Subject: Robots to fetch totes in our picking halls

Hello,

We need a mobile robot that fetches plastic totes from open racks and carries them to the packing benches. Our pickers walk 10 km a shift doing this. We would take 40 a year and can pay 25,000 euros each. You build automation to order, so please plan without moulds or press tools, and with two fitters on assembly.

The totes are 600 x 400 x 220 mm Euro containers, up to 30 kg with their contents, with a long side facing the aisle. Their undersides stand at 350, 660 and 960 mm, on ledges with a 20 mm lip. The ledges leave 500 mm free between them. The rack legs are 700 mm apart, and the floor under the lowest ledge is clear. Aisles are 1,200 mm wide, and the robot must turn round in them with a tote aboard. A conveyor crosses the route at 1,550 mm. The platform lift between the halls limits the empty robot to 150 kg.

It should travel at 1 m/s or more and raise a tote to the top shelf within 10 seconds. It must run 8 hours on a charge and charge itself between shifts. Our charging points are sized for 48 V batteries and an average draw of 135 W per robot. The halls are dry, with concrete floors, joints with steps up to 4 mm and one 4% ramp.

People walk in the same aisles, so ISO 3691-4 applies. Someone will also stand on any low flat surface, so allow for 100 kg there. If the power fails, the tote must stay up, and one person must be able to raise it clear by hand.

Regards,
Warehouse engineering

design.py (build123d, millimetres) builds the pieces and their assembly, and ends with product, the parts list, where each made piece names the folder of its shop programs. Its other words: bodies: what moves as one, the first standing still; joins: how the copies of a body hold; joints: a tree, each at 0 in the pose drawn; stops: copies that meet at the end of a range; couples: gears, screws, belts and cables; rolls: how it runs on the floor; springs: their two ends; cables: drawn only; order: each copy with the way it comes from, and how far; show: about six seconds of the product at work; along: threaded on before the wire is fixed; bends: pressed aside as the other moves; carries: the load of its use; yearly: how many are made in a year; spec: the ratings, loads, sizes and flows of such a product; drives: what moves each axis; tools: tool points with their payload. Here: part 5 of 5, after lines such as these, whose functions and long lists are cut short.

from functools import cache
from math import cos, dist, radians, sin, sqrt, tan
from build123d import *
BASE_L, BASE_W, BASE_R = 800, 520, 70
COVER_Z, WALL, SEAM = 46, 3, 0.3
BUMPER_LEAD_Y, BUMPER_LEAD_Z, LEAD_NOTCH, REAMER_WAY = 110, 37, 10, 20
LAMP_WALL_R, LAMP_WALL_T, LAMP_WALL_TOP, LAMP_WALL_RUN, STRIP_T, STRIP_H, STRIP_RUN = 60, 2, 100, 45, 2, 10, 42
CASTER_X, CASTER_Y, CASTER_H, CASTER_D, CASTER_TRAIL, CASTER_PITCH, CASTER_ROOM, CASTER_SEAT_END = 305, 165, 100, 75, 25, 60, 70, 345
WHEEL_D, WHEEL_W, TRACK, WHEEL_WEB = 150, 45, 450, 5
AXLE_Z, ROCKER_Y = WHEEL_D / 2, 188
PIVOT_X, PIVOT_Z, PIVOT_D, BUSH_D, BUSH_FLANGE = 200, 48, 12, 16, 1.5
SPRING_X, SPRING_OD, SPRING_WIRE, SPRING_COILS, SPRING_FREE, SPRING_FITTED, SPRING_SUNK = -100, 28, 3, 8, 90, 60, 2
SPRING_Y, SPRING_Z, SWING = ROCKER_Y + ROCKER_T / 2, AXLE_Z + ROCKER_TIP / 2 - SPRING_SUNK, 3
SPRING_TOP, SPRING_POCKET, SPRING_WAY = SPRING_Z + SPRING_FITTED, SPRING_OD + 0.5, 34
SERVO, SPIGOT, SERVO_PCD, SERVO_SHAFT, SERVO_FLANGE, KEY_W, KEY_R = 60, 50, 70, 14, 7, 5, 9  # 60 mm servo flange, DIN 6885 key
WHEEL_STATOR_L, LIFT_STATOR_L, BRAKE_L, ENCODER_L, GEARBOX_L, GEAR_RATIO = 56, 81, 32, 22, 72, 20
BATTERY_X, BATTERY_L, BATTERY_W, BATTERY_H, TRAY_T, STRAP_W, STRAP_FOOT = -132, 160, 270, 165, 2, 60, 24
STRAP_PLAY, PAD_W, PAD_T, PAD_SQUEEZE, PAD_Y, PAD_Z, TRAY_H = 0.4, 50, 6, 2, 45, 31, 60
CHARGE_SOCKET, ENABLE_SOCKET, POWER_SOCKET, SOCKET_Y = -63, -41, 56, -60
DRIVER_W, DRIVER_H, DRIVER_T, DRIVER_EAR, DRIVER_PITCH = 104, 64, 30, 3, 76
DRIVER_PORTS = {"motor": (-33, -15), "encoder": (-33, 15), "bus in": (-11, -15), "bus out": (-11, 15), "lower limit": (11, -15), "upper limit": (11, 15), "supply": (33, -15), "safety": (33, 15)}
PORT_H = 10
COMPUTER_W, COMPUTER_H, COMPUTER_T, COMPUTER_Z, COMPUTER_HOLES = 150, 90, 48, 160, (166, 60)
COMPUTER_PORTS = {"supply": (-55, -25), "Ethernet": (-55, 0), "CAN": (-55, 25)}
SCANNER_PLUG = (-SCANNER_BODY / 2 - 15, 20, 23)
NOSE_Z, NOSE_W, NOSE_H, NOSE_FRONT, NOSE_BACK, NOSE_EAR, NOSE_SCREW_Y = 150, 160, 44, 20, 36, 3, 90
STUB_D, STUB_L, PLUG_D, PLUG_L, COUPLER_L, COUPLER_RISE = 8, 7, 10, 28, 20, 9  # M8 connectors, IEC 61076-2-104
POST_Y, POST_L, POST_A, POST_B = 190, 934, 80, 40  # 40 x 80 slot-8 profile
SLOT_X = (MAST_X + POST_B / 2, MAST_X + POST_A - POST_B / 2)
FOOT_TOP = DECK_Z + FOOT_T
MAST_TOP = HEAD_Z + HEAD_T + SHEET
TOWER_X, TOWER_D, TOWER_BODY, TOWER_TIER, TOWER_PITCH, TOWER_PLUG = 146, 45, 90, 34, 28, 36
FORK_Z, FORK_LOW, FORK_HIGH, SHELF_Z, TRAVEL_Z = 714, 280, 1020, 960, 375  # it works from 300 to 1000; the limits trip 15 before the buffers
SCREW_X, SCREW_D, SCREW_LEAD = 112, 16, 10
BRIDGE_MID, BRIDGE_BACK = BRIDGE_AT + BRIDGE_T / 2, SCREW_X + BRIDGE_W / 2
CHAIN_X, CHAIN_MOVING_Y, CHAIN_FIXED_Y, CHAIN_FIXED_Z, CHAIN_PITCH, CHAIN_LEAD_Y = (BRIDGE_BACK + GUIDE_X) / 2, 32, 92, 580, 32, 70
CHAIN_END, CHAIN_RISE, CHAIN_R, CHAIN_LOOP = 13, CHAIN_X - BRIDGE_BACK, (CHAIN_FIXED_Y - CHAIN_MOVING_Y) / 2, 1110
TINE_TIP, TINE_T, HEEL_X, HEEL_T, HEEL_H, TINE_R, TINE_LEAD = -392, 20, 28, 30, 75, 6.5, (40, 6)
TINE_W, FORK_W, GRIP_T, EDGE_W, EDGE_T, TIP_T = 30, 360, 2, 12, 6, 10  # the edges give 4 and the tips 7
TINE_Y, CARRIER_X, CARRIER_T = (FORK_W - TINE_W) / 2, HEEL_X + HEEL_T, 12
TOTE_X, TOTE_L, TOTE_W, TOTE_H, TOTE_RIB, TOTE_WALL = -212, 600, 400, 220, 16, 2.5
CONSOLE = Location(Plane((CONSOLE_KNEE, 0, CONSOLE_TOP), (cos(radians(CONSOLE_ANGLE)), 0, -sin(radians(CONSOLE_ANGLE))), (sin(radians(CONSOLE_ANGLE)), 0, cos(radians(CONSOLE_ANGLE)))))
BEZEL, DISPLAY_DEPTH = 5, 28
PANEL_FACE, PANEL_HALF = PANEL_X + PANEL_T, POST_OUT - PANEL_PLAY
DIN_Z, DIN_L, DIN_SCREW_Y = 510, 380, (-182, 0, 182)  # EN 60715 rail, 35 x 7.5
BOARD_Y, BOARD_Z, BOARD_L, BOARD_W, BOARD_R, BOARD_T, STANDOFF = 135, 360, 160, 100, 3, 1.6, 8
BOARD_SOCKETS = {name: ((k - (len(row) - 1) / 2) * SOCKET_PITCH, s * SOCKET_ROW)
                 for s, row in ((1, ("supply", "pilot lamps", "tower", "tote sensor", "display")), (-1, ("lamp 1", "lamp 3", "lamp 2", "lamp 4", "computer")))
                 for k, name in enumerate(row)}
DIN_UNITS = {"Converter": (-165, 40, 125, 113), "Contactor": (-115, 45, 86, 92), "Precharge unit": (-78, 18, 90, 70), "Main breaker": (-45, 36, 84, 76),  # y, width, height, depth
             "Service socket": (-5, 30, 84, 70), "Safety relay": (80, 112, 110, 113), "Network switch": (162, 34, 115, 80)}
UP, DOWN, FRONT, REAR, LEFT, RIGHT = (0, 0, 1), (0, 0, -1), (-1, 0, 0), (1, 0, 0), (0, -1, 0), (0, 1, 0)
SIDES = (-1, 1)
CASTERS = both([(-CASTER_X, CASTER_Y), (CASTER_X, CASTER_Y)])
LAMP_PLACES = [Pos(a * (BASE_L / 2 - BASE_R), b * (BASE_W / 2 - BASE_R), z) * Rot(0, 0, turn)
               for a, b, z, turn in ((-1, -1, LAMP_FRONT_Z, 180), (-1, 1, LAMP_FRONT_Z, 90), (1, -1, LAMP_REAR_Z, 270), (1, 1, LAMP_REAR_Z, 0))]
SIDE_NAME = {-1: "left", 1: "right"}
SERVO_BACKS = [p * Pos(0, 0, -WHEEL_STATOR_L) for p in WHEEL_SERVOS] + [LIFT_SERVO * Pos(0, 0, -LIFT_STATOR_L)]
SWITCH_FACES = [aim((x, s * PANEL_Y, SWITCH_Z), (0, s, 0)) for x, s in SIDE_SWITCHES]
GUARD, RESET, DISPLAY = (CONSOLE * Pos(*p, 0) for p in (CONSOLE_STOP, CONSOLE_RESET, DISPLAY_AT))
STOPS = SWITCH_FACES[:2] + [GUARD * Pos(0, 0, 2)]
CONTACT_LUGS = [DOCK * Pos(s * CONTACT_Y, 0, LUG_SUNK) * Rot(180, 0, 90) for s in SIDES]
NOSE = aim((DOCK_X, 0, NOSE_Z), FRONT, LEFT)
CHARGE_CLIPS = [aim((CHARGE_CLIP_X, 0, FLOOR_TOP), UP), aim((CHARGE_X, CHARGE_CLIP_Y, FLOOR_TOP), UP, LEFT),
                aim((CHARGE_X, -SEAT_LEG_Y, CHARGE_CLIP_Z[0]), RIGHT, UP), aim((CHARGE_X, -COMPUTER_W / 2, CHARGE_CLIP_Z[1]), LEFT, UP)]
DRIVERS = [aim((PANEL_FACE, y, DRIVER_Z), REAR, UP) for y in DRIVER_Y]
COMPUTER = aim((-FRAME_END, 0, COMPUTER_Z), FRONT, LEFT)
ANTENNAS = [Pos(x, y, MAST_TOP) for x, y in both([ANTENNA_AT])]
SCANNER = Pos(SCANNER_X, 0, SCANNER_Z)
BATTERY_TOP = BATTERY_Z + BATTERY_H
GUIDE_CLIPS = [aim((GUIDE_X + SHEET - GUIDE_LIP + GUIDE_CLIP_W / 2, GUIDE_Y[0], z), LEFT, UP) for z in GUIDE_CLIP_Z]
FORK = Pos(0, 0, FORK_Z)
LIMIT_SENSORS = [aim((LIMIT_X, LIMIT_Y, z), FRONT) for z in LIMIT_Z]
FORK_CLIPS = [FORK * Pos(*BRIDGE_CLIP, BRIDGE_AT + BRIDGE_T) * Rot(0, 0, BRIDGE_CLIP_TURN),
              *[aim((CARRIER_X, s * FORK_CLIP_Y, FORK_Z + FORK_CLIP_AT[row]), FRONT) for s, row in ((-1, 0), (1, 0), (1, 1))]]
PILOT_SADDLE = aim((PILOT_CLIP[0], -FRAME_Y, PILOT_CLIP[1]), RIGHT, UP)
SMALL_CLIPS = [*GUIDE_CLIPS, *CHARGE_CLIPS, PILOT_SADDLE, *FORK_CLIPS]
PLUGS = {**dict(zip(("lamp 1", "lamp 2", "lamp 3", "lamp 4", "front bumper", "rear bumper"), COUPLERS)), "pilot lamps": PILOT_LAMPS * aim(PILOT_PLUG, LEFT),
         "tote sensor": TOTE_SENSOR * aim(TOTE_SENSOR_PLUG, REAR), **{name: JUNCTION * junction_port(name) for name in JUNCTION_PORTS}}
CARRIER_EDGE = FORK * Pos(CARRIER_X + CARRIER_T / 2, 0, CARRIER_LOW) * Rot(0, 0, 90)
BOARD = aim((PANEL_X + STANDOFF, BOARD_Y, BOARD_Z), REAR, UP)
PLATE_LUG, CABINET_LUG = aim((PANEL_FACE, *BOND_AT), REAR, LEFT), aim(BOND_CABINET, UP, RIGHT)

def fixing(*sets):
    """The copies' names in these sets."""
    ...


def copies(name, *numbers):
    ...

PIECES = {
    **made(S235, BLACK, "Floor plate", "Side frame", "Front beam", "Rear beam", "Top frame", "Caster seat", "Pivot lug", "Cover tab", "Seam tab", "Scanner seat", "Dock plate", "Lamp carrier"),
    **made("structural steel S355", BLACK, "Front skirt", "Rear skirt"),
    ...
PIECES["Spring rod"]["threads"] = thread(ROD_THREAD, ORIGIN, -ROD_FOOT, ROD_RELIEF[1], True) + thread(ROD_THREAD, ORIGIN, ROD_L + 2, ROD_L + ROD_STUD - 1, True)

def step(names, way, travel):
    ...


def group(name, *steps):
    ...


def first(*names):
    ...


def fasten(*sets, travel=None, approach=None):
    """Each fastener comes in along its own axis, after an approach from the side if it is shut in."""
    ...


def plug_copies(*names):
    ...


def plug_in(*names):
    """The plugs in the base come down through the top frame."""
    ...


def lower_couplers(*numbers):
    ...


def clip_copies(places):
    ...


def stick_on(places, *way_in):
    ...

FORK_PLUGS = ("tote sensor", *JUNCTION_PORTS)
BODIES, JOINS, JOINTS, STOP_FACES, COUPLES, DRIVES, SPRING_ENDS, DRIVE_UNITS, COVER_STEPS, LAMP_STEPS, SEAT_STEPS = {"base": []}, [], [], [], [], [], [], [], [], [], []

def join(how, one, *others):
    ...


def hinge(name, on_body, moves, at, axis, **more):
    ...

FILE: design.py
for k, s in enumerate(SIDES, 1):
    side, out, inward, pair = SIDE_NAME[s], (0, s, 0), (0, -s, 0), (2 * k - 1, 2 * k)
    one = lambda *names: [f"{name}-{k}" for name in names]
    rocker, outers, inners, bushes = f"Rocker {side}-1", copies("Hub bearing outer", *pair), copies("Hub bearing inner", *pair), copies("Pivot bush", *pair)
    BODIES[f"{side} rocker"] = [rocker] + one("Hub housing", "Housing circlip", "Gearbox case", "Wheel servo stator", "Wheel servo brake", "Wheel servo encoder") + outers + bushes + fixing(f"{side} housing", f"{side} servo")
    BODIES[f"{side} wheel"] = one("Wheel hub", "Hub circlip", "Wheel centre", "Wheel tyre", "Gearbox output") + inners + fixing(f"{side} wheel washers", f"{side} wheel")
    BODIES[f"{side} rotor"] = one("Wheel servo rotor", "Gearbox input")
    hinge(f"{side} rocker", "base", f"{side} rocker", (PIVOT_X, s * SPRING_Y, PIVOT_Z), RIGHT, range=[-SWING, SWING])
    hinge(f"{side} wheel", f"{side} rocker", f"{side} wheel", (0, s * TRACK / 2, AXLE_Z), RIGHT)
    hinge(f"{side} rotor", f"{side} rocker", f"{side} rotor", (0, s * (ROCKER_Y - GEARBOX_L), AXLE_Z), RIGHT)
    STOP_FACES += [{"joint": f"{side} rocker", "at": -SWING, "between": [rocker, f"Droop stop-{k}"]}, {"joint": f"{side} rocker", "at": SWING, "between": [rocker, f"Bump stop-{k}"]}]
    COUPLES.append({"follows": f"{side} rotor", "drive": f"{side} wheel", "ratio": GEAR_RATIO, "between": one("Gearbox input", "Gearbox output"), "unit": True})
    DRIVES.append({"joint": f"{side} wheel", "by": one("Wheel servo stator", "Wheel servo rotor"), "rated": 11, "peak": 33, "speed": 900, "brake": True})
    SPRING_ENDS.append({"copy": f"Wheel spring-{k}", "from": [f"{side} rocker", [SPRING_X, s * SPRING_Y, SPRING_Z]], "to": ["base", [SPRING_X, s * SPRING_Y, SPRING_TOP]]})
    join("press", rocker, *bushes)
    join("press", f"Hub housing-{k}", *outers)
    join("press", f"Wheel hub-{k}", *inners)
    join("press", f"Spring rod-{k}", f"Bump stop-{k}")
    join("glue", "Floor plate-1", f"Droop stop-{k}")
    join("glue", f"Side frame-{k}", *copies("Loom clip", 3 * k - 2, 3 * k - 1, 3 * k))
    join("glue", f"Fork tine-{k}", *one("Tine pad", "Tine edge"))
    join("glue", f"Mast jamb-{k}", f"Brush strip-{k + 2}")
    join("weld", f"Side frame-{k}", "Floor plate-1", "Front beam-1", "Rear beam-1", "Top frame-1", *copies("Caster seat", k, k + 2))
    join("weld", "Floor plate-1", f"Pivot lug-{k}", *copies("Caster seat", k, k + 2))
    join("glue", f"Joint strip-{k}", "Front bumper-1", "Rear bumper-1")
    join("press", "Top frame-1", f"Mast dowel-{k}")
    join("press", "Fork carrier-1", f"Heel dowel-{k}")
    join("press", "Mast foot-1", f"Riser grommet-{k}")
    join("press", f"Mast side {side}-1", *fixing(f"{side} side nuts"))
    DRIVE_UNITS += [
        group(f"{side} hub", first(f"Hub housing-{k}"), [step([a, b], out, 32) for a, b in zip(outers, inners)], step(f"Housing circlip-{k}", out, 8),
              step(f"Wheel hub-{k}", out, 42), step(f"Hub circlip-{k}", inward, 14)),
        group(f"{side} drive", first(rocker), step(bushes[0], inward, 14), step(bushes[1], out, 14), step(one("Gearbox case", "Gearbox input", "Gearbox output"), inward, 36),
              step(f"@{side} hub", out, 30), fasten(f"{side} housing"),
              step(one("Wheel servo stator", "Wheel servo rotor", "Wheel servo brake", "Wheel servo encoder"), inward, 32), fasten(f"{side} servo"),
              step(one("Wheel centre", "Wheel tyre"), out, 46), fasten(f"{side} wheel washers", f"{side} wheel")),
        {"put": [f"@{side} drive"], "path": [[0, 0, 50], [0, s * 260, 0]]},
        {"put": [f"Pivot pin-{k}"], "path": [[0, -s * 170, 0], [0, 0, 200]]}, step(f"Pin clip-{k}", UP, 16),
        group(f"{side} rod", first(f"Spring rod-{k}"), step(f"Bump stop-{k}", UP, 95)), step(f"@{side} rod", UP, 205), step(f"Wheel spring-{k}", UP, 150), step(f"Spring seat-{k}", UP, 90)]
    join("weld", "Rear skirt-1", f"Seam tab-{k}")
    join("glue", f"Front cover {side}-1", f"Slit backing-{k}")
    backing = [step(f"Slit backing-{k}", (0.7071, -s * 0.7071, 0), 20), *([step(copies("Light pipe", 1, 2, 3), inward, 6)] if s < 0 else [])]
    for part, lamp, extras in (("rear", k + 2, []), ("front", k, backing)):
        cover, corner = f"{part.title()} cover {side}-1", ((1 if part == "front" else -1) * 0.7071, -s * 0.7071, 0)
        join("glue", f"Lamp lens-{lamp}", cover)
        join("glue", f"Lamp carrier-{lamp}", f"Lamp strip-{lamp}")
        join("glue", f"Caster seat-{lamp}", f"Lead coupler-{lamp}")
        LAMP_STEPS.append(step(f"Lamp strip-{lamp}", [-v for v in corner], 20))
        COVER_STEPS += [group(f"{part} {side} cover", first(cover), extras, step(f"Lamp lens-{lamp}", corner, 20)), step(f"@{part} {side} cover", out, 290)]

for k, (x, y) in enumerate(CASTERS, 1):
    BODIES[f"caster {k} fork"], BODIES[f"caster {k} wheel"] = [f"Caster fork-{k}"], [f"Caster wheel-{k}"]
    hinge(f"caster {k} swivel", "base", f"caster {k} fork", (x, y, CASTER_H - 15), UP)
    hinge(f"caster {k} wheel", f"caster {k} fork", f"caster {k} wheel", (x + CASTER_TRAIL, y, CASTER_D / 2), RIGHT)
    SEAT_STEPS += [group(f"caster seat {k}", first(f"Caster seat-{k}"), step(fixing("caster nuts")[4 * k - 4:4 * k], UP, 12)), step(f"@caster seat {k}", REAR if x > 0 else FRONT, 180)]

BODIES["carriage"] = ["Nut bridge-1", "Ball nut-1", "Limit flag-1", "Chain end-1", "Fork carrier-1", "Tote sensor-1", "Tote-1", *copies("Carriage cheek", 1, 2), *copies("Guide block", 1, 2, 3, 4),
                      *copies("Fork tine", 1, 2), *copies("Heel dowel", 1, 2), *copies("Tote locator", 1, 2), *copies("Tine pad", 1, 2), *copies("Tine edge", 1, 2), "Carrier edge-1",
                      "Edge junction-1", *plug_copies(*FORK_PLUGS), *clip_copies(FORK_CLIPS),
                      *fixing("ball nut", "bridge", "block washers", "blocks", "flag", "moving chain end", "carrier", "heels", "locators", "tote sensor", "junction")]
BODIES["lift screw"] = ["Ball screw-1", "Screw locknut-1", "Coupling-1", "Lift servo rotor-1", "Top bearing inner-1", "Top circlip-1", *copies("Thrust bearing inner", 1, 2)]
JOINTS.append({"name": "lift", "type": "slide", "on": "base", "moves": "carriage", "at": [SLOT_X[1], 0, FORK_Z + BRIDGE_MID], "axis": list(UP), "range": [FORK_LOW - FORK_Z, FORK_HIGH - FORK_Z]})
hinge("lift screw", "base", "lift screw", (SCREW_X, 0, FOOT_TOP), UP)
STOP_FACES += [{"joint": "lift", "at": FORK_LOW - FORK_Z, "between": ["Nut bridge-1", "Lift buffer-1"]}, {"joint": "lift", "at": FORK_HIGH - FORK_Z, "between": ["Nut bridge-1", "Lift buffer-3"]}]
COUPLES.append({"follows": "lift screw", "drive": "lift", "ratio": -360 / SCREW_LEAD, "between": ["Ball screw-1", "Ball nut-1"], "unit": True})
DRIVES.append({"joint": "lift", "by": ["Lift servo stator-1", "Lift servo rotor-1"], "rated": 700, "peak": 2100, "speed": 100, "brake": True})

join("weld", "Floor plate-1", "Front beam-1", "Rear beam-1", "Front skirt-1", "Rear skirt-1", "Scanner seat-1", "Dock plate-1", *copies("Lamp carrier", 1, 2, 3, 4), *fixing("rod nuts"))  # MIG fillets
join("weld", "Front skirt-1", "Rear skirt-1")  # MIG butt welds, ground flush
join("weld", "Top frame-1", "Front beam-1", "Rear beam-1", *copies("Cover tab", *range(1, 9)))
for k in range(4):
    join("weld", f"Caster seat-{k + 1}", *fixing("caster nuts")[4 * k:4 * k + 4])
join("press", "Scanner seat-1", *fixing("scanner nuts"))
join("weld", "Cabinet lid-1", "Console-1")  # TIG, ground flush
join("weld", "Cabinet shell-1", "Shell rim-1", "Shell foot-1")  # TIG stitches
join("press", "Front beam-1", *copies("Edge guard", 1, 2))
join("press", "Rear beam-1", *copies("Edge guard", 3, 4))
join("press", "Side frame-1", *copies("Frame grommet", 1, 3))
join("press", "Side frame-2", "Frame grommet-2")
join("glue", "Front skirt-1", "Front bumper-1")
join("glue", "Rear skirt-1", "Rear bumper-1")
join("glue", "Battery strap-1", *copies("Battery pad", 1, 2))
join("glue", "Battery tray-1", *copies("Battery pad", 3, 4))
join("glue", "Front cover left-1", *copies("Light pipe", 1, 2, 3))
join("glue", "Switch bracket-3", "Pilot lamps-1")
join("glue", "Caster seat-2", "Lead coupler-5")
join("glue", "Caster seat-4", "Lead coupler-6")
for seat, clip in zip(("Floor plate-1", "Floor plate-1", "Caster seat-1", "Computer-1", "Side frame-1", "Nut bridge-1", *["Fork carrier-1"] * 3), clip_copies(SMALL_CLIPS[len(GUIDE_CLIPS):])):
    join("glue", seat, clip)
join("press", "Mast cap-1", "Winding cap-1")
join("glue", "Mast front-1", *copies("Brush strip", 1, 2))
join("glue", "Mast cap-1", *copies("Antenna", 1, 2))
join("glue", "Fork carrier-1", "Carrier edge-1")
join("glue", "Chain guide-1", *copies("Guide clip", 1, 2, 3, 4))
join("press", "Chain guide-1", *fixing("guide nuts"), "Plate grommet-5")
join("clamp", "Coupling-1", "Ball screw-1", "Lift servo rotor-1")
join("press", "Electrical plate-1", *fixing("plate nuts M5", "plate nuts M4"), *copies("Board standoff", 1, 2, 3, 4, 5, 6), *copies("Plate grommet", 1, 2, 3, 4))
join("press", "Cabinet shell-1", *fixing("hatch nuts"))
join("press", "Shell rim-1", *fixing("rim nuts"))
join("snap", "DIN rail-1", *[f"{name}-1" for name in DIN_UNITS])
join("rests", "Tote-1", *copies("Tine pad", 1, 2))

SLOPE_OUT = tuple(round(v, 4) for v in CONSOLE.z_axis.direction)
SLOPE_IN = tuple(-v for v in SLOPE_OUT)
ORDER = [
    # The chassis is welded first. Its pivots, the mast's holes and the covers' threads are then cut from jigs that sit on its top frame, and it is coated.
    first("Floor plate-1"), *fasten("rod nuts"), step(copies("Side frame", 1, 2), UP, 190), *SEAT_STEPS,
    step(copies("Lamp carrier", 1, 2, 3, 4), UP, 80), step(["Front beam-1", "Rear beam-1"], UP, 190),
    group("scanner seat", first("Scanner seat-1"), fasten("scanner nuts")), step("@scanner seat", UP, 190),
    step([*copies("Pivot lug", 1, 2), "Dock plate-1"], UP, 190),
    step("Front skirt-1", UP, 210), step("Rear skirt-1", UP, 210), step("Top frame-1", UP, 20),
    step(copies("Cover tab", 1, 7), LEFT, 20), step(copies("Cover tab", 2, 8), RIGHT, 20), step(copies("Cover tab", 3, 4), FRONT, 20), step(copies("Cover tab", 5, 6), REAR, 20),
    step(copies("Seam tab", 1, 2), UP, 40), step(copies("Mast dowel", 1, 2), UP, 12),
    step(copies("Edge guard", 1, 2), FRONT, 180), step(copies("Edge guard", 3, 4), REAR, 350),
    step(copies("Frame grommet", 1, 3), LEFT, 80), step("Frame grommet-2", RIGHT, 80),
    *[{"put": copies("Loom clip", 3 * k - 2, 3 * k - 1, 3 * k), "path": [[0, -s * 20, 0], [0, 0, 50]]} for k, s in enumerate(SIDES, 1)],
    # Running gear. For a tyre change the rod comes out upward, the rocker is swung up by 15 degrees, and the wheel slides off over the skirt.
    *[step([f"Caster {part}-{k}" for part in ("plate", "fork", "wheel")], DOWN, 85) for k in (1, 2, 3, 4)], *fasten("casters"),
    step(copies("Droop stop", 1, 2), UP, 200), *DRIVE_UNITS, *fasten("spring nuts", travel=80),
    # Base electrics
    {"put": ["Scanner-1", "Scanner head-1"], "path": [[0, 0, 12], [130, 0, 0]]}, *fasten("scanner"),
    {"put": ["Computer-1"], "path": [[-20, 0, 0], [0, 0, 120]]}, *fasten("computer", travel=30, approach=[0, 0, 120]), step("Nose scanner-1", FRONT, 55), *fasten("nose scanner"),
    group("dock", first("Dock block-1"), step(copies("Contact sleeve", 1, 2), FRONT, 16), step(copies("Dock contact", 1, 2), FRONT, 6), fasten("contacts"), step(copies("Contact lug", 1, 2), REAR, 14), fasten("contact nuts")),
    step("@dock", FRONT, 30), *fasten("dock"),
    *[group(f"switch {k}", first(f"Switch bracket-{k}"), step(names, (0, s, 0), 42), step(f"Switch nut-{k}", (0, -s, 0), 42))
      for k, s, names in ((1, -1, ["Stop switch-1", "Stop head-1"]), (2, 1, ["Stop switch-2", "Stop head-2"]), (3, -1, ["Power selector-1", "Selector knob-1"]))],
    step("@switch 1", LEFT, 80), step("@switch 2", RIGHT, 80), {"put": ["@switch 3"], "path": [[0, -45, 0], [0, 0, -20], [0, -40, 0]]}, *fasten("switch brackets"),
    # Lamps and bumpers go on the chassis, and are plugged to the loom there.
    step("Front bumper-1", FRONT, 280), step("Rear bumper-1", REAR, 570), *lower_couplers(5, 6), *LAMP_STEPS, *lower_couplers(1, 2, 3, 4), {"put": ["Pilot lamps-1"], "path": [[2, 0, 0], [0, -45, 0]]},
    *stick_on(CHARGE_CLIPS[:1], [20, 0, 0], [0, 0, 200]), *stick_on(CHARGE_CLIPS[1:], [-40, 0, 0], [0, 0, 200]), *stick_on([PILOT_SADDLE], [0, 0, 100]),
    *plug_in("front bumper", "rear bumper", "lamp 1", "lamp 2", "lamp 3", "lamp 4", "pilot lamps"),
    group("tray", first("Battery tray-1"), step(copies("Battery pad", 3, 4), UP, TRAY_H)), step("@tray", UP, 200), step("Battery-1", UP, 200),
    group("strap", first("Battery strap-1"), step(copies("Battery pad", 1, 2), DOWN, 170)), step("@strap", UP, 200), *fasten("battery washers", "battery"),
    step("Rear deck-1", UP, 15), *fasten("rear deck"),
    # The mast is built and run on a bench. The left post is the datum; the right post and the ball nut are tightened once the carriage has found their line.
    group("carriage", first("Nut bridge-1"), step("Carriage cheek-1", LEFT, 20), step("Carriage cheek-2", RIGHT, 20), fasten("bridge"),
          step(copies("Guide block", 1, 2), LEFT, 20), step(copies("Guide block", 3, 4), RIGHT, 20), fasten("block washers", "blocks"),
          step(["Limit flag-1", "Chain end-1"], REAR, 20), fasten("flag", "moving chain end"), stick_on(FORK_CLIPS[:1])),
    group("chain guide", first("Chain guide-1"), fasten("guide nuts"), step("Plate grommet-5", REAR, 8), step(copies("Guide clip", 1, 2, 3, 4), LEFT, 10), step("Chain end-2", FRONT, 25), fasten("fixed chain end", travel=25)),
    group("mast", first("Mast foot-1"), step(copies("Mast post", 1, 2), UP, 20), fasten("left post"),
          step(fixing("rail nuts", "side nuts", "front nuts", "gusset nuts"), UP, POST_L), step("Guide rail-1", RIGHT, 30), step("Guide rail-2", LEFT, 30), fasten("rails", travel=30, approach=[-90, 0, 0]),
          step("Bearing seat-1", UP, 18), step("Bearing shim-1", UP, 18), [step([f"Thrust bearing outer-{k}", f"Thrust bearing inner-{k}"], UP, 18) for k in (1, 2)], step("Bearing cap-1", UP, 10),
          step(["Ball screw-1", "Ball nut-1"], UP, 980), step("Screw locknut-1", DOWN, 30), step("Coupling-1", DOWN, 20), step("Motor lantern-1", DOWN, 50), fasten("bearing seat"),
          step([f"Lift servo {part}-1" for part in ("stator", "rotor", "brake", "encoder")], DOWN, 32), fasten("lift servo"),
          step("@carriage", UP, 510), fasten("right post", "ball nut"),
          step(["Top bearing outer-1", "Top bearing inner-1"], UP, 15), step("Top circlip-1", UP, 6), step("Crosspiece-1", UP, 20), fasten("post heads"),
          step(copies("Limit bracket", 1, 2), REAR, 40), fasten("limit brackets"), step(copies("Limit sensor", 1, 2), FRONT, 10), fasten("limit sensors"),
          [step(copies(name, *numbers), way, 12) for numbers, way in (((1, 2), UP), ((3, 4), DOWN)) for name in ("Buffer spacer", "Lift buffer")], step("@chain guide", REAR, 160), fasten("chain guide"),
          step("Gusset left-1", LEFT, 45), step("Gusset right-1", RIGHT, 45), fasten("gussets")),
    step("@mast", UP, 200), *fasten("mast", "gusset feet"), step(copies("Riser grommet", 1, 2), UP, 30),
    # Cabinet. The base is still open while its leads are plugged in and tried. The fork's two leads already lie in the drag chain, and hang out over the right cheek with their plugs.
    group("electrics", first("Electrical plate-1"), fasten("plate nuts M5", "plate nuts M4"), step(copies("Board standoff", 1, 2, 3, 4, 5, 6), FRONT, 10), step(copies("Plate grommet", 1, 2, 3, 4), REAR, 8),
          step("DIN rail-1", REAR, 10), fasten("DIN rail"), step([f"{name}-1" for name in DIN_UNITS], REAR, 10),
          [step([f"Servo driver-{k}", f"Driver plugs-{k}"], REAR, 10) for k in (1, 2, 3)], step(["IO board-1", "Plate lug-1"], REAR, 10), fasten("drivers", "board", "bond")),
    step("@electrics", REAR, 160), *fasten("electrical plate"), step("Plinth-1", REAR, 230),

    group("mast front", first("Mast front-1"), step("Brush strip-1", LEFT, 10), step("Brush strip-2", RIGHT, 10)), step("@mast front", FRONT, 30), *fasten("mast front"),
    *[item for k, s in enumerate(SIDES, 1) for item in (group(f"jamb {k}", first(f"Mast jamb-{k}"), step(f"Brush strip-{k + 2}", (0, -s, 0), 10)), step(f"@jamb {k}", FRONT, 30))],
    group("rim", first("Shell rim-1"), fasten("rim nuts")), group("shell", first("Cabinet shell-1"), fasten("hatch nuts"), step("@rim", UP, 10), step("Shell foot-1", DOWN, 10)),
    step("@shell", UP, 970), step("Cabinet lug-1", UP, 10), *fasten("shell feet", "shell rear", "shell front", "jambs"),
    group("lid", first("Cabinet lid-1"), step("Console-1", UP, 10), step(["Display-1", "Display glass-1"], SLOPE_OUT, 30), fasten("display"), step("Stop guard-1", SLOPE_OUT, 10),
          step(["Stop switch-3", "Stop head-3"], SLOPE_OUT, 80), step(["Reset switch-1", "Reset cap-1"], SLOPE_OUT, 42), step(copies("Switch nut", 4, 5), SLOPE_IN, 42)),
    {"put": ["@lid"], "path": [[0, 0, 40], [330, 0, 0]]}, *fasten("lid"),
    *[item for s in SIDES for item in (group(f"{SIDE_NAME[s]} mast side", first(f"Mast side {SIDE_NAME[s]}-1"), fasten(f"{SIDE_NAME[s]} side nuts")), step(f"@{SIDE_NAME[s]} mast side", (0, s, 0), 60))],
    *fasten("mast sides", "mast side feet"), step("Mast cap-1", UP, 10), *fasten("mast cap", "eye blanks"), step("Winding cap-1", UP, 5), step(copies("Antenna", 1, 2), UP, 10),
    step([f"Tower {part}-1" for part in ("body", "green", "amber", "red")], UP, 10), *fasten("tower"),
    # Fork
    group("carrier", first("Fork carrier-1"), step(copies("Heel dowel", 1, 2), FRONT, 12), step("Carrier edge-1", DOWN, 15)), step("@carrier", FRONT, 20), *fasten("carrier"), step(copies("Fork tine", 1, 2), FRONT, 15), *fasten("heels"),
    step(copies("Tote locator", 1, 2), UP, 10), *fasten("locators"), step(copies("Tine pad", 1, 2), UP, 12), {"put": copies("Tine edge", 1, 2), "path": [[-3, 0, -3], [0, 0, -30]]},
    step(["Tote sensor-1", "Edge junction-1"], FRONT, 10), *fasten("tote sensor", "junction"), *stick_on(FORK_CLIPS[1:]), *plug_in(*FORK_PLUGS),
    # The ways of the leads are shut last, by panels that have no lead.
    step("Mast back-1", UP, 570), *fasten("mast back"), step("Service hatch-1", REAR, 20), *fasten("hatch"),
    *COVER_STEPS, *fasten("covers", "cover seams"), step("Joint strip-1", LEFT, 20), step("Joint strip-2", RIGHT, 20), step("Front deck-1", FRONT, 490), *fasten("front deck"),
    step("Tote-1", UP, 90),
]


# ================================================================ Wiring

def end(place, point, way=UP, body="base"):
    """Where a cable leaves a part, and which way, in the part's own coordinates."""
    at = (place * Pos(point)).position
    return body, at, (place * Pos(Vector(point) + Vector(way))).position - at


def terminal(unit, way, across, out):
    y, _, height, _ = DIN_UNITS[unit]
    return end(Location(), (PANEL_FACE + out, y + across, DIN_Z + way[2] * height / 2), way)


def safety(way, k):
    return terminal("Safety relay", way, 20 * (k % 5) - 40, 50 + 20 * (k // 5))


def network(k):
    y, *_, depth = DIN_UNITS["Network switch"]
    return end(Location(), (PANEL_FACE + depth, y, DIN_Z + 11 * k - 16), REAR)


def driver(k, port):
    return end(DRIVERS[k], (*DRIVER_PORTS[port], DRIVER_T + PORT_H))


def servo(k, port):
    z = {"motor": 11, "brake": -16, "encoder": -BRAKE_L - 11}[port]
    return end(SERVO_BACKS[k], (0, SERVO / 2 + 14, z), RIGHT, ("left rocker", "right rocker", "base")[k])


def computer(port):
    return end(COMPUTER, (*COMPUTER_PORTS[port], COMPUTER_T + PORT_H))


def socket(name):
    return end(BOARD, (*BOARD_SOCKETS[name], BOARD_T))


def battery(x):
    return end(Location(), (BATTERY_X + x, SOCKET_Y, BATTERY_TOP + 7), LEFT)


def switch(place):
    return end(place, (0, 0, -40), DOWN)


def corner_lamp(k):
    r = LAMP_WALL_R + STRIP_T / 2
    return end(LAMP_PLACES[k], (r, -STRIP_RUN, 0), LEFT) if k in (0, 3) else end(LAMP_PLACES[k], (-STRIP_RUN, r, 0), FRONT)


def bumper(s):
    return end(Location(), (s * (BASE_L / 2 - WALL), BUMPER_LEAD_Y, BUMPER_LEAD_Z), (-s, 0, 0))


def tine_edge(s):
    return end(FORK, (HEEL_X, s * (TINE_Y - TINE_W / 2), -TINE_T - EDGE_T / 2), (0, -s, 0), "carriage")


def plug(name):
    return end(PLUGS[name], (0, 0, PLUG_L), UP, "carriage" if name in FORK_PLUGS else "base")


def coupler(name):
    return end(PLUGS[name], (0, 0, -COUPLER_L), DOWN)


def into_chain(x):
    return end(Location(), (x, CHAIN_MOVING_Y, FORK_Z + BRIDGE_MID - CHAIN_END), DOWN, "carriage")


def out_of_chain(x):
    return end(Location(), (x, CHAIN_FIXED_Y, CHAIN_FIXED_Z - CHAIN_END), DOWN)


def drag_chain(x):
    return [["carriage", [x, CHAIN_MOVING_Y, FORK_Z + BRIDGE_MID + CHAIN_END], list(UP)], ["base", [x, CHAIN_MOVING_Y, CHAIN_LOOP], list(UP)],
            ["base", [x, CHAIN_MOVING_Y + CHAIN_R, CHAIN_LOOP + CHAIN_R], list(RIGHT)], ["base", [x, CHAIN_FIXED_Y, CHAIN_LOOP], list(DOWN)],
            ["base", [x, CHAIN_FIXED_Y, CHAIN_FIXED_Z + CHAIN_END], list(DOWN)]]


def chained(before, after):
    """One cable from the carriage through the drag chain to the cabinet."""
    return {**before, "through": before["through"] + drag_chain(after["through"][0][1][0]) + after["through"]}


def lead(d, finish, start, finish_at, out, back, *corners):
    """A cable that leaves both its ends straight, for 'out' and 'back', and is bent at four diameters round each corner."""
    (body, a, a_way), (last_body, b, b_way) = start, finish_at
    points = [a, a + a_way * out, *map(Vector, corners), *([b + b_way * back] if back else []), b]
    ways = [(q - p).normalized() for p, q in zip(points, points[1:])]
    legs = [0, *[4 * d * tan(radians(u.get_angle(v)) / 2) for u, v in zip(ways, ways[1:])], 0]
    through = [(body, a, ways[0])]
    for k, (p, q, way) in enumerate(zip(points, points[1:], ways)):
        length = (q - p).length
        fit = min(1, length / max(legs[k] + legs[k + 1], 1))
        for s in (legs[k] * fit, length - legs[k + 1] * fit):
            if (p + way * s - through[-1][1]).length > 2 and (p + way * s - b).length > 2:
                through.append((body if k == 0 or k == 1 and s < length / 2 else last_body, p + way * s, way))
    through.append((last_body, b, ways[-1]))
    return {"d": d, "finish": finish, "through": [[name, [round(v, 2) for v in p], [round(v, 3) for v in way]] for name, p, way in through]}


RED, DARK, GREY, ORANGE, GREEN, VIOLET, YELLOW = "#b3261e plastic", "black rubber", "grey plastic", "#e8731a plastic", "#2f8f4e plastic", "#6a3d9a plastic", "#e8c21a plastic"

# Supply rails
#   48 V, 25 Ah: battery (BMS, 40 A fuse), switched on by the side selector, 6 mm2 wires to the 25 A main breaker.
#   It is charged at 20 A through the dock contacts, which its BMS keeps dead until it finds the charger.
#   48 V drives, 20 A rated in all and 60 A for a second: breaker, safety contactor, then 2 x 2.5 mm2 to each of the three drivers.
#   The precharge relay bridges both poles of the contactor, plus through 22 ohm and minus directly: 2.3 A at first, and 5 J in the resistor for the drivers' 4.5 mF.
#   After half a second they lack 0.4 V; the contactor closes once they report their voltage, and the relay opens again. Every 48 V cable that isn't named plus or minus has both poles.
#   24 V, 10 A: converter behind the breaker, live during a stop. It feeds the safety relay (3 A with brakes, coil, scanners and the drivers' logic), the network switch (0.2 A) and the IO board (2 A).
#   5 V, 0.1 A: a switching regulator on the IO board, for its controller.
#   With a dead battery or converter, the breaker is opened and the service socket behind the hatch takes 48 V and 24 V from outside, to raise the fork or free the wheels.
# Loads
#   Wheel servos, 5 A rated and 15 A peak, and lift servo, 10 A and 30 A: servo drivers 1, 2 and 3, by the orange cables; green cables bring the encoders.
#   Each driver's yellow cable brings its 24 V, its ramped stop and safe torque off from the safety relay, and takes its encoder's signal there.
#   Each 24 V, 0.3 A brake has its own cable and its own output of the safety relay. The limit sensors are inputs of the lift driver.
#   Tote sensor: input of the IO board. It measures the way to the tote, 71 when that stands right and 61 at the back stops. To put a tote away, the scanners place the robot by the rack's legs.
#   Corner lamps, pilot lamps and tower: the board's outputs. The board reports to the computer by RS-485. There is no fan.
#   Corner lamps, pilot lamps, bumpers, tote sensor and the fork's edges each have a keyed M8 plug at their own end. No base cover has a lead.
# Stops and speeds, kept by the safety relay
#   By Ethernet the computer asks it for a field and its speed, passes on the drivers' voltage, and learns which button, bumper, edge or field has tripped.
#   Either scanner: the drives brake at 1.2 m/s2 and hold (safe stop 2); contactor and brakes stay as they are.
#   Three stop buttons and both bumpers: the drives brake at 1.8 m/s2, and at standstill the brakes close, the torque goes off and the contactor drops (safe stop 1).
#   The brakes stop a moving robot only if the supply or a ramp fails. The contactor's mirror contact is read before each restart, which needs the reset.
#   With the fork above 400, the wheels brake at half these rates, 0.6 and 0.9 m/s2, so that the rear casters stay down; a turn on the spot keeps the full ones. The 4% ramp is crossed with the fork low.
#   The fork's three edges have an input of their own, which leaves the contactor in and the brakes open: the drives stop at 1.8 m/s2, the wheels at 0.9 with the fork above 400, and at once go back the way they came,
#   the fork up by 100 at most, the base by 50. While an edge or a bumper is pressed, only the way toward it is barred (safe direction); it doesn't bar the reset.
#   With no power or a stop button in, a 5 mm key through the winding cap turns the screw against its brake: 2.2 N m with a full tote, 10 up for each turn, and the brake holds it there.
#   The fork rises at 100 mm/s. It comes down at 50, and stops within 2.2 of its edges' 4 (30 ms of response); below 375, where it travels with 119 of room for a foot, at 20.
#   Cabinet first: 1.18 m/s, with the scanner's field switched by speed. With the fork above 400: 0.3 m/s either way.
#   Fork first: 0.3 m/s behind the nose scanner, whose field has the tote's whole width from 80 ahead of the nose.
#   Where a bumper or a tine's tip is the only guard, nothing moves faster than 0.1 m/s, or drives faster than 0.075 with the fork above 400, and stops within 5.8 of the bumper's 10 and the tip's 7. That is at a rack or the dock, where the field is shortened,
#   and sideways, since no scanner looks beside the deck: it turns at 11 deg/s, 0.1 m/s at the tote's corner, with its lamps flashing and at rated torque, 130 N there, and stops if it stalls.
#   It turns at 45 deg/s only in mapped places that are closed to people.
#   While a stop button is in, holding the reset frees the two wheel brakes, never the lift's, so that the robot can be pushed.
CABLES = [
    # 48 V
    lead(6, RED, battery(POWER_SOCKET - 10), terminal("Main breaker", DOWN, -9, 55), 44, 28, (-86, -130, 202), (219, -130, 202), (219, -130, 440)),  # battery plus
    lead(6, DARK, battery(POWER_SOCKET + 10), terminal("Main breaker", DOWN, 9, 55), 63, 123, (-40, -123, 203), (232, -123, 203)),  # battery minus
    lead(6, RED, terminal("Main breaker", UP, -9, 15), terminal("Contactor", UP, -9, 15), 25, 24),  # breaker to contactor, plus
    lead(6, DARK, terminal("Main breaker", UP, 9, 30), terminal("Contactor", UP, 9, 30), 25, 24),  # breaker to contactor, minus
    lead(6, DARK, terminal("Main breaker", UP, 0, 45), terminal("Converter", UP, 0, 45), 45, 11, (222, -150, 597)),  # breaker to converter
    lead(3, RED, terminal("Contactor", UP, -9, 56), terminal("Precharge unit", UP, 4, 56), 26, 24),  # precharge in, plus
    lead(3, DARK, terminal("Contactor", UP, 9, 56), terminal("Precharge unit", UP, -4, 56), 14, 12),  # precharge in, minus
    lead(3, RED, terminal("Precharge unit", DOWN, 4, 25), terminal("Contactor", DOWN, -9, 25), 22, 24),  # precharge out, plus
    lead(3, DARK, terminal("Precharge unit", DOWN, -4, 25), terminal("Contactor", DOWN, 9, 25), 12, 14),  # precharge out, minus
    lead(6, DARK, terminal("Service socket", UP, 8, 20), terminal("Main breaker", UP, 0, 58), 24, 24),  # outside 48 V
    lead(7, DARK, terminal("Contactor", DOWN, 0, 60), driver(0, "supply"), 33, 28, (245, -115, 403)),  # left driver supply
    lead(7, DARK, terminal("Contactor", DOWN, 14, 73), driver(1, "supply"), 24, 33),  # right driver supply
    lead(7, DARK, terminal("Contactor", DOWN, -14, 73), driver(2, "supply"), 33, 33),  # lift driver supply
    lead(5, RED, end(CONTACT_LUGS[0], (20, 0, 3.2), REAR), battery(CHARGE_SOCKET - 5), 22, 20, (-352, 3, 38), (-259, 3, 38), (-259, -82.5, 38), (-259, -82.5, 203), (-259, -122, 203), (-200, -122, 203)),  # charge plus
    lead(5, DARK, end(CONTACT_LUGS[1], (20, 0, 3.2), REAR), battery(CHARGE_SOCKET + 5), 22, 20, (-352, -3, 38), (-265, -3, 38), (-265, -82.5, 38), (-265, -82.5, 203), (-265, -128, 203), (-190, -128, 203)),  # charge minus
    lead(4, GREY, switch(SWITCH_FACES[2]), battery(ENABLE_SOCKET), 21, 106),  # power selector
    lead(3, GREEN, end(PLATE_LUG, (16, 0, 3.2), REAR), end(CABINET_LUG, (24, 0, 3.2), REAR), 14, 88),  # bonding lead
    # Motors, encoders and brakes
    lead(7, ORANGE, servo(0, "motor"), driver(0, "motor"), 78, 28, (30, -118, 197), (245, -118, 197)),  # left motor
    lead(7, ORANGE, servo(1, "motor"), driver(1, "motor"), 83, 28, (50, 120, 202), (245, 120, 202), (245, 74, 285)),  # right motor
    lead(7, ORANGE, servo(2, "motor"), driver(2, "motor"), 96, 28, (112, -140, 185), (245, -140, 185)),  # lift motor
    lead(5, GREEN, servo(0, "encoder"), driver(0, "encoder"), 77, 20, (0, -125, 196), (237, -125, 196), (237, -125, 337)),  # left encoder
    lead(5, GREEN, servo(1, "encoder"), driver(1, "encoder"), 77, 22, (0, 123, 196), (239, 123, 196), (239, 123, 239)),  # right encoder
    lead(5, GREEN, servo(2, "encoder"), driver(2, "encoder"), 21, 34, (185, -65, 164), (251, -65, 164)),  # lift encoder
    lead(4, GREY, servo(0, "brake"), safety(DOWN, 5), 72, 25, (30, -125, 191), (244, -125, 191), (244, -125, 430), (244, 20, 430)),  # left brake
    lead(4, GREY, servo(1, "brake"), safety(DOWN, 7), 76, 84, (35, 117, 195), (232, 117, 195), (232, 100, 215), (232, 100, 345)),  # right brake
    lead(4, GREY, servo(2, "brake"), safety(DOWN, 6), 16, 135, (230, -60, 201), (230, 95, 201), (230, 95, 320)),  # lift brake
    # CAN
    lead(5, VIOLET, computer("CAN"), driver(1, "bus in"), 20, 20, (-306, 85, 200), (-210, 171, 200), (31, 171, 200), (50, 155, 202), (242, 155, 202), (237, 115, 256)),  # computer to right driver
    lead(5, VIOLET, driver(1, "bus out"), driver(0, "bus in"), 22, 22),  # right to left driver
    lead(5, VIOLET, driver(0, "bus out"), driver(2, "bus in"), 20, 20),  # left to lift driver
    # Stop circuit
    lead(5, YELLOW, driver(0, "safety"), safety(DOWN, 11), 18, 25, (267, -80, 430)),  # left driver
    lead(5, YELLOW, driver(1, "safety"), safety(DOWN, 12), 50, 52),  # right driver
    lead(5, YELLOW, driver(2, "safety"), safety(DOWN, 10), 45, 20, (262, 13, 435)),  # lift driver
    lead(4, GREY, switch(STOPS[0]), safety(DOWN, 0), 39, 46, (-180, -171, 199), (-166, -166, 198), (-150, -171, 200), (38, -171, 200), (220, -133, 200), (220, -10, 380)),  # left stop
    lead(4, GREY, switch(STOPS[1]), safety(DOWN, 8), 36, 40, (-223, 166, 196), (-210, 176, 198), (40, 176, 198), (70, 144, 195), (227, 144, 195), (227, 144, 415)),  # right stop
    lead(4, GREY, switch(STOPS[2]), safety(UP, 10), 18, 40, (244, 10, 605)),  # console stop
    lead(4, GREY, switch(RESET), safety(UP, 5), 11, 22, (247, -85, 587)),  # reset
    lead(4, DARK, bumper(-1), coupler("front bumper"), 16, 16),  # front bumper to its plug
    lead(4, DARK, plug("front bumper"), safety(DOWN, 9), 31, 251, (-266, 81, 125), (-290, 140, 140), (-275, 150, 204), (-222, 154, 204), (-200, 171, 205), (35, 171, 205), (50, 160, 204), (247, 160, 204)),  # front bumper
    lead(4, DARK, bumper(1), coupler("rear bumper"), 16, 16),  # rear bumper to its plug
    lead(4, DARK, plug("rear bumper"), safety(DOWN, 13), 122, 194, (175, 97, 209), (240, 100, 209)),  # rear bumper
    lead(6, DARK, end(SCANNER, (SCANNER_PLUG[0], -SCANNER_PLUG[1], SCANNER_PLUG[2]), FRONT), safety(DOWN, 14), 68, 9, (212, 31, 207), (253, 120, 207), (253, 120, 425)),  # scanner supply and outputs
    lead(6, DARK, end(NOSE, (40, 0, -NOSE_BACK), DOWN), safety(DOWN, 1), 36, 70, (-217, -172, 187), (35, -172, 187), (115, -148, 187), (226, -148, 187), (226, -5, 385)),  # nose scanner supply and outputs
    lead(4, GREY, terminal("Contactor", UP, 0, 72), safety(UP, 6), 30, 18, (251, -98, 583), (251, 40, 583)),  # contactor coil and mirror contact
    lead(3, GREY, terminal("Precharge unit", UP, 0, 38), safety(UP, 1), 26, 16, (215, 45, 581)),  # precharge relay
    lead(3, DARK, end(LIMIT_SENSORS[0], (-8, 0, 7), FRONT), driver(2, "lower limit"), 42, 12, (175, -110, 296), (229, -110, 335)),  # lower limit
    lead(3, DARK, end(LIMIT_SENSORS[1], (8, 0, 7), REAR), driver(2, "upper limit"), 20, 21, (162, 10, 1092), (162, 10, 454), (238, -33, 381)),  # upper limit
    # 24 V
    lead(5, GREY, terminal("Converter", UP, 10, 65), safety(UP, 7), 11, 29, (247, -140, 594)),  # safety relay supply
    lead(4, GREY, terminal("Service socket", UP, -5, 53), safety(UP, 0), 29, 16),  # outside 24 V
    lead(4, GREY, terminal("Converter", UP, 10, 90), terminal("Network switch", UP, 0, 50), 13, 13, (252, -140, 590), (252, 135, 590)),  # network switch supply
    lead(5, GREY, terminal("Converter", DOWN, 0, 90), socket("supply"), 13, 37, (267, -15, 310)),  # board supply
    lead(6, GREY, computer("supply"), socket("computer"), 24, 18, (-310, 80, 187), (-210, 172, 187), (30, 172, 187), (57, 145, 187), (234, 145, 187), (234, 145, 410)),  # computer supply and RS-485
    lead(4, GREY, end(DISPLAY, (20, 60, -DISPLAY_DEPTH), DOWN), socket("display"), 9, 12, (254, 139, 590), (254, 139, 410)),  # display supply
    # Ethernet and radio
    lead(5, GREEN, computer("Ethernet"), network(0), 20, 20, (-306, 83, 194), (-210, 171, 194), (40, 171, 194), (55, 151, 191), (252, 151, 191), (252, 127, 215), (252, 127, 450), (277, 162, 450)),  # computer
    lead(5, GREEN, end(SCANNER, SCANNER_PLUG, FRONT), network(1), 71, 20, (209, 20, 169), (254, 105, 220), (277, 105, 359)),  # scanner
    lead(5, GREEN, end(NOSE, (20, 0, -NOSE_BACK), DOWN), network(2), 25, 25, (-220, -171, 194), (33, -171, 194), (242, -130, 194), (242, -130, 462), (282, -60, 462), (282, 162, 462)),  # nose scanner
    lead(5, GREEN, end(DISPLAY, (20, 30, -DISPLAY_DEPTH), DOWN), network(3), 11, 24, (281, 85, 570)),  # display
    lead(5, GREEN, safety(DOWN, 4), terminal("Network switch", DOWN, 0, 50), 24, 21.5),  # safety relay
    lead(3, DARK, end(ANTENNAS[0], (0, 0, 0), DOWN), terminal("Network switch", UP, -8, 25), 17, 14, (145, -90, 1166), (158, 7, 1166), (158, 7, 580), (197, 7, 580)),  # left antenna
    lead(3, DARK, end(ANTENNAS[1], (0, 0, 0), DOWN), terminal("Network switch", UP, 8, 25), 21, 20, (158, 85, 1167), (158, 13, 1167), (158, 13, 580), (192, 13, 580)),  # right antenna
    # Lamps
    *[lead(3, GREY, corner_lamp(k), coupler(f"lamp {k + 1}"), 40, 20) for k in range(4)],  # lamps to their plugs
    lead(3, GREY, plug("lamp 1"), socket("lamp 1"), 14, 19, (-283, -81, 125), (-283, -155, 130), (-255, -155, 203), (-231, -155, 203), (-209, -171, 205), (51, -171, 205), (51, -155, 213), (51, 115, 213), (51, 135, 195), (217, 135, 195), (217, 135, 310)),  # front left lamp
    lead(3, GREY, plug("lamp 2"), socket("lamp 2"), 14, 35, (-283, 81, 120), (-262, 165, 125), (-255, 165, 191), (-224, 165, 191), (-214, 176, 191), (50, 176, 191), (50, 150, 181), (50, 133, 191), (225, 133, 191), (225, 133, 360)),  # front right lamp
    lead(3, GREY, plug("lamp 3"), socket("lamp 3"), 97, 21, (200, 0, 150), (200, 30, 166), (218, 113, 166), (218, 113, 335)),  # rear left lamp
    lead(3, GREY, plug("lamp 4"), socket("lamp 4"), 85, 18, (160, 136, 110), (160, 136, 190), (221, 136, 190), (221, 136, 385)),  # rear right lamp
    lead(3, GREY, plug("pilot lamps"), socket("pilot lamps"), 30, 10, (-135, -215, 126), (-135, -176.5, 126), (-135, -176.5, 197), (35, -177, 197), (52, -176, 205), (52, -135, 205), (217, -135, 205), (217, -135, 311), (210, -135, 325), (210, 100, 325)),  # pilot lamps
    lead(5, GREY, end(Location(), (TOWER_X, 0, MAST_TOP), DOWN), socket("tower"), 16, 21, (153, 10, 1160), (153, 10, 452), (203, 8, 425), (203, 100, 425)),  # signal tower
    # Fork
    chained(lead(4, DARK, plug("tote sensor"), into_chain(CHAIN_X - 2), 15, 21, (49, 75, 777), (49, 105, 777), (47, 135, 786), (82, 135, 786), (97, 133, 796), (143, 63, 796), (145, 63, 737)),
            lead(4, DARK, out_of_chain(CHAIN_X - 2), socket("tote sensor"), 105, 18, (150, 75, 440), (196, 75, 440))),  # tote sensor
    chained(lead(3, DARK, plug("loom"), into_chain(CHAIN_X + 2), 12, 20, (49, 72, 771), (49, 105, 771), (46, 135, 779), (86, 135, 779), (98, 134, 791), (150, 60, 791), (150, 60, 739)),
            lead(3, DARK, out_of_chain(CHAIN_X + 2), safety(DOWN, 2), 103, 12, (154, 69, 443))),  # the fork's edges, to their own input
    lead(2, DARK, tine_edge(-1), plug("left tine"), 12, 62),  # left tine's edge
    lead(2, DARK, tine_edge(1), plug("right tine"), 12, 62),  # right tine's edge
    lead(2, DARK, end(CARRIER_EDGE, (-118, EDGE_W / 2, -EDGE_T / 2), RIGHT, "carriage"), plug("carrier"), 9, 14, (49, -116, 723), (51, -78, 723)),  # carrier's edge
    {"d": 10, "finish": "black plastic", "through": drag_chain(CHAIN_X)},  # drag chain
]

product = {
    "name": "Tote-picking mobile robot",
    "yearly": 40,
    "pieces": PIECES,
    "bodies": BODIES,
    "joins": JOINS,
    "joints": JOINTS,
    "stops": STOP_FACES,
    "couples": COUPLES,
    "springs": SPRING_ENDS,
    "bends": [[f"Brush strip-{k + n}", f"Carriage cheek-{k}"] for k in (1, 2) for n in (0, 2)],
    "drives": DRIVES,
    "rolls": {"along": list(REAR), "wheels": [[f"{SIDE_NAME[s]} wheel", f"Wheel tyre-{k}"] for k, s in enumerate(SIDES, 1)] + [[f"caster {k} wheel", f"Caster wheel-{k}"] for k in (1, 2, 3, 4)]},
    "tools": [{"on": "Fork tine-1", "at": [TOTE_X, 0, FORK_Z], "payload_kg": 30}],
    "carries": [{"on": copies("Fork tine", 1, 2), "newtons": 300}],
    "cables": CABLES,
    "order": ORDER,
    "show": [{"move": {"lift": SHELF_Z - 20 - FORK_Z}, "seconds": 1.2}, {"move": {"roll": -500}, "seconds": 1.3}, {"light": True, "seconds": 0.2}, {"move": {"lift": SHELF_Z + 30 - FORK_Z}, "seconds": 0.5},
             {"move": {"roll": 0}, "seconds": 1.3}, {"move": {"lift": TRAVEL_Z - FORK_Z}, "seconds": 2}],
    "spec": {"grams": 146000,
             "size": [828, 548, 1381], "volts": 48, "watts": 135, "run_hours": 8},
}
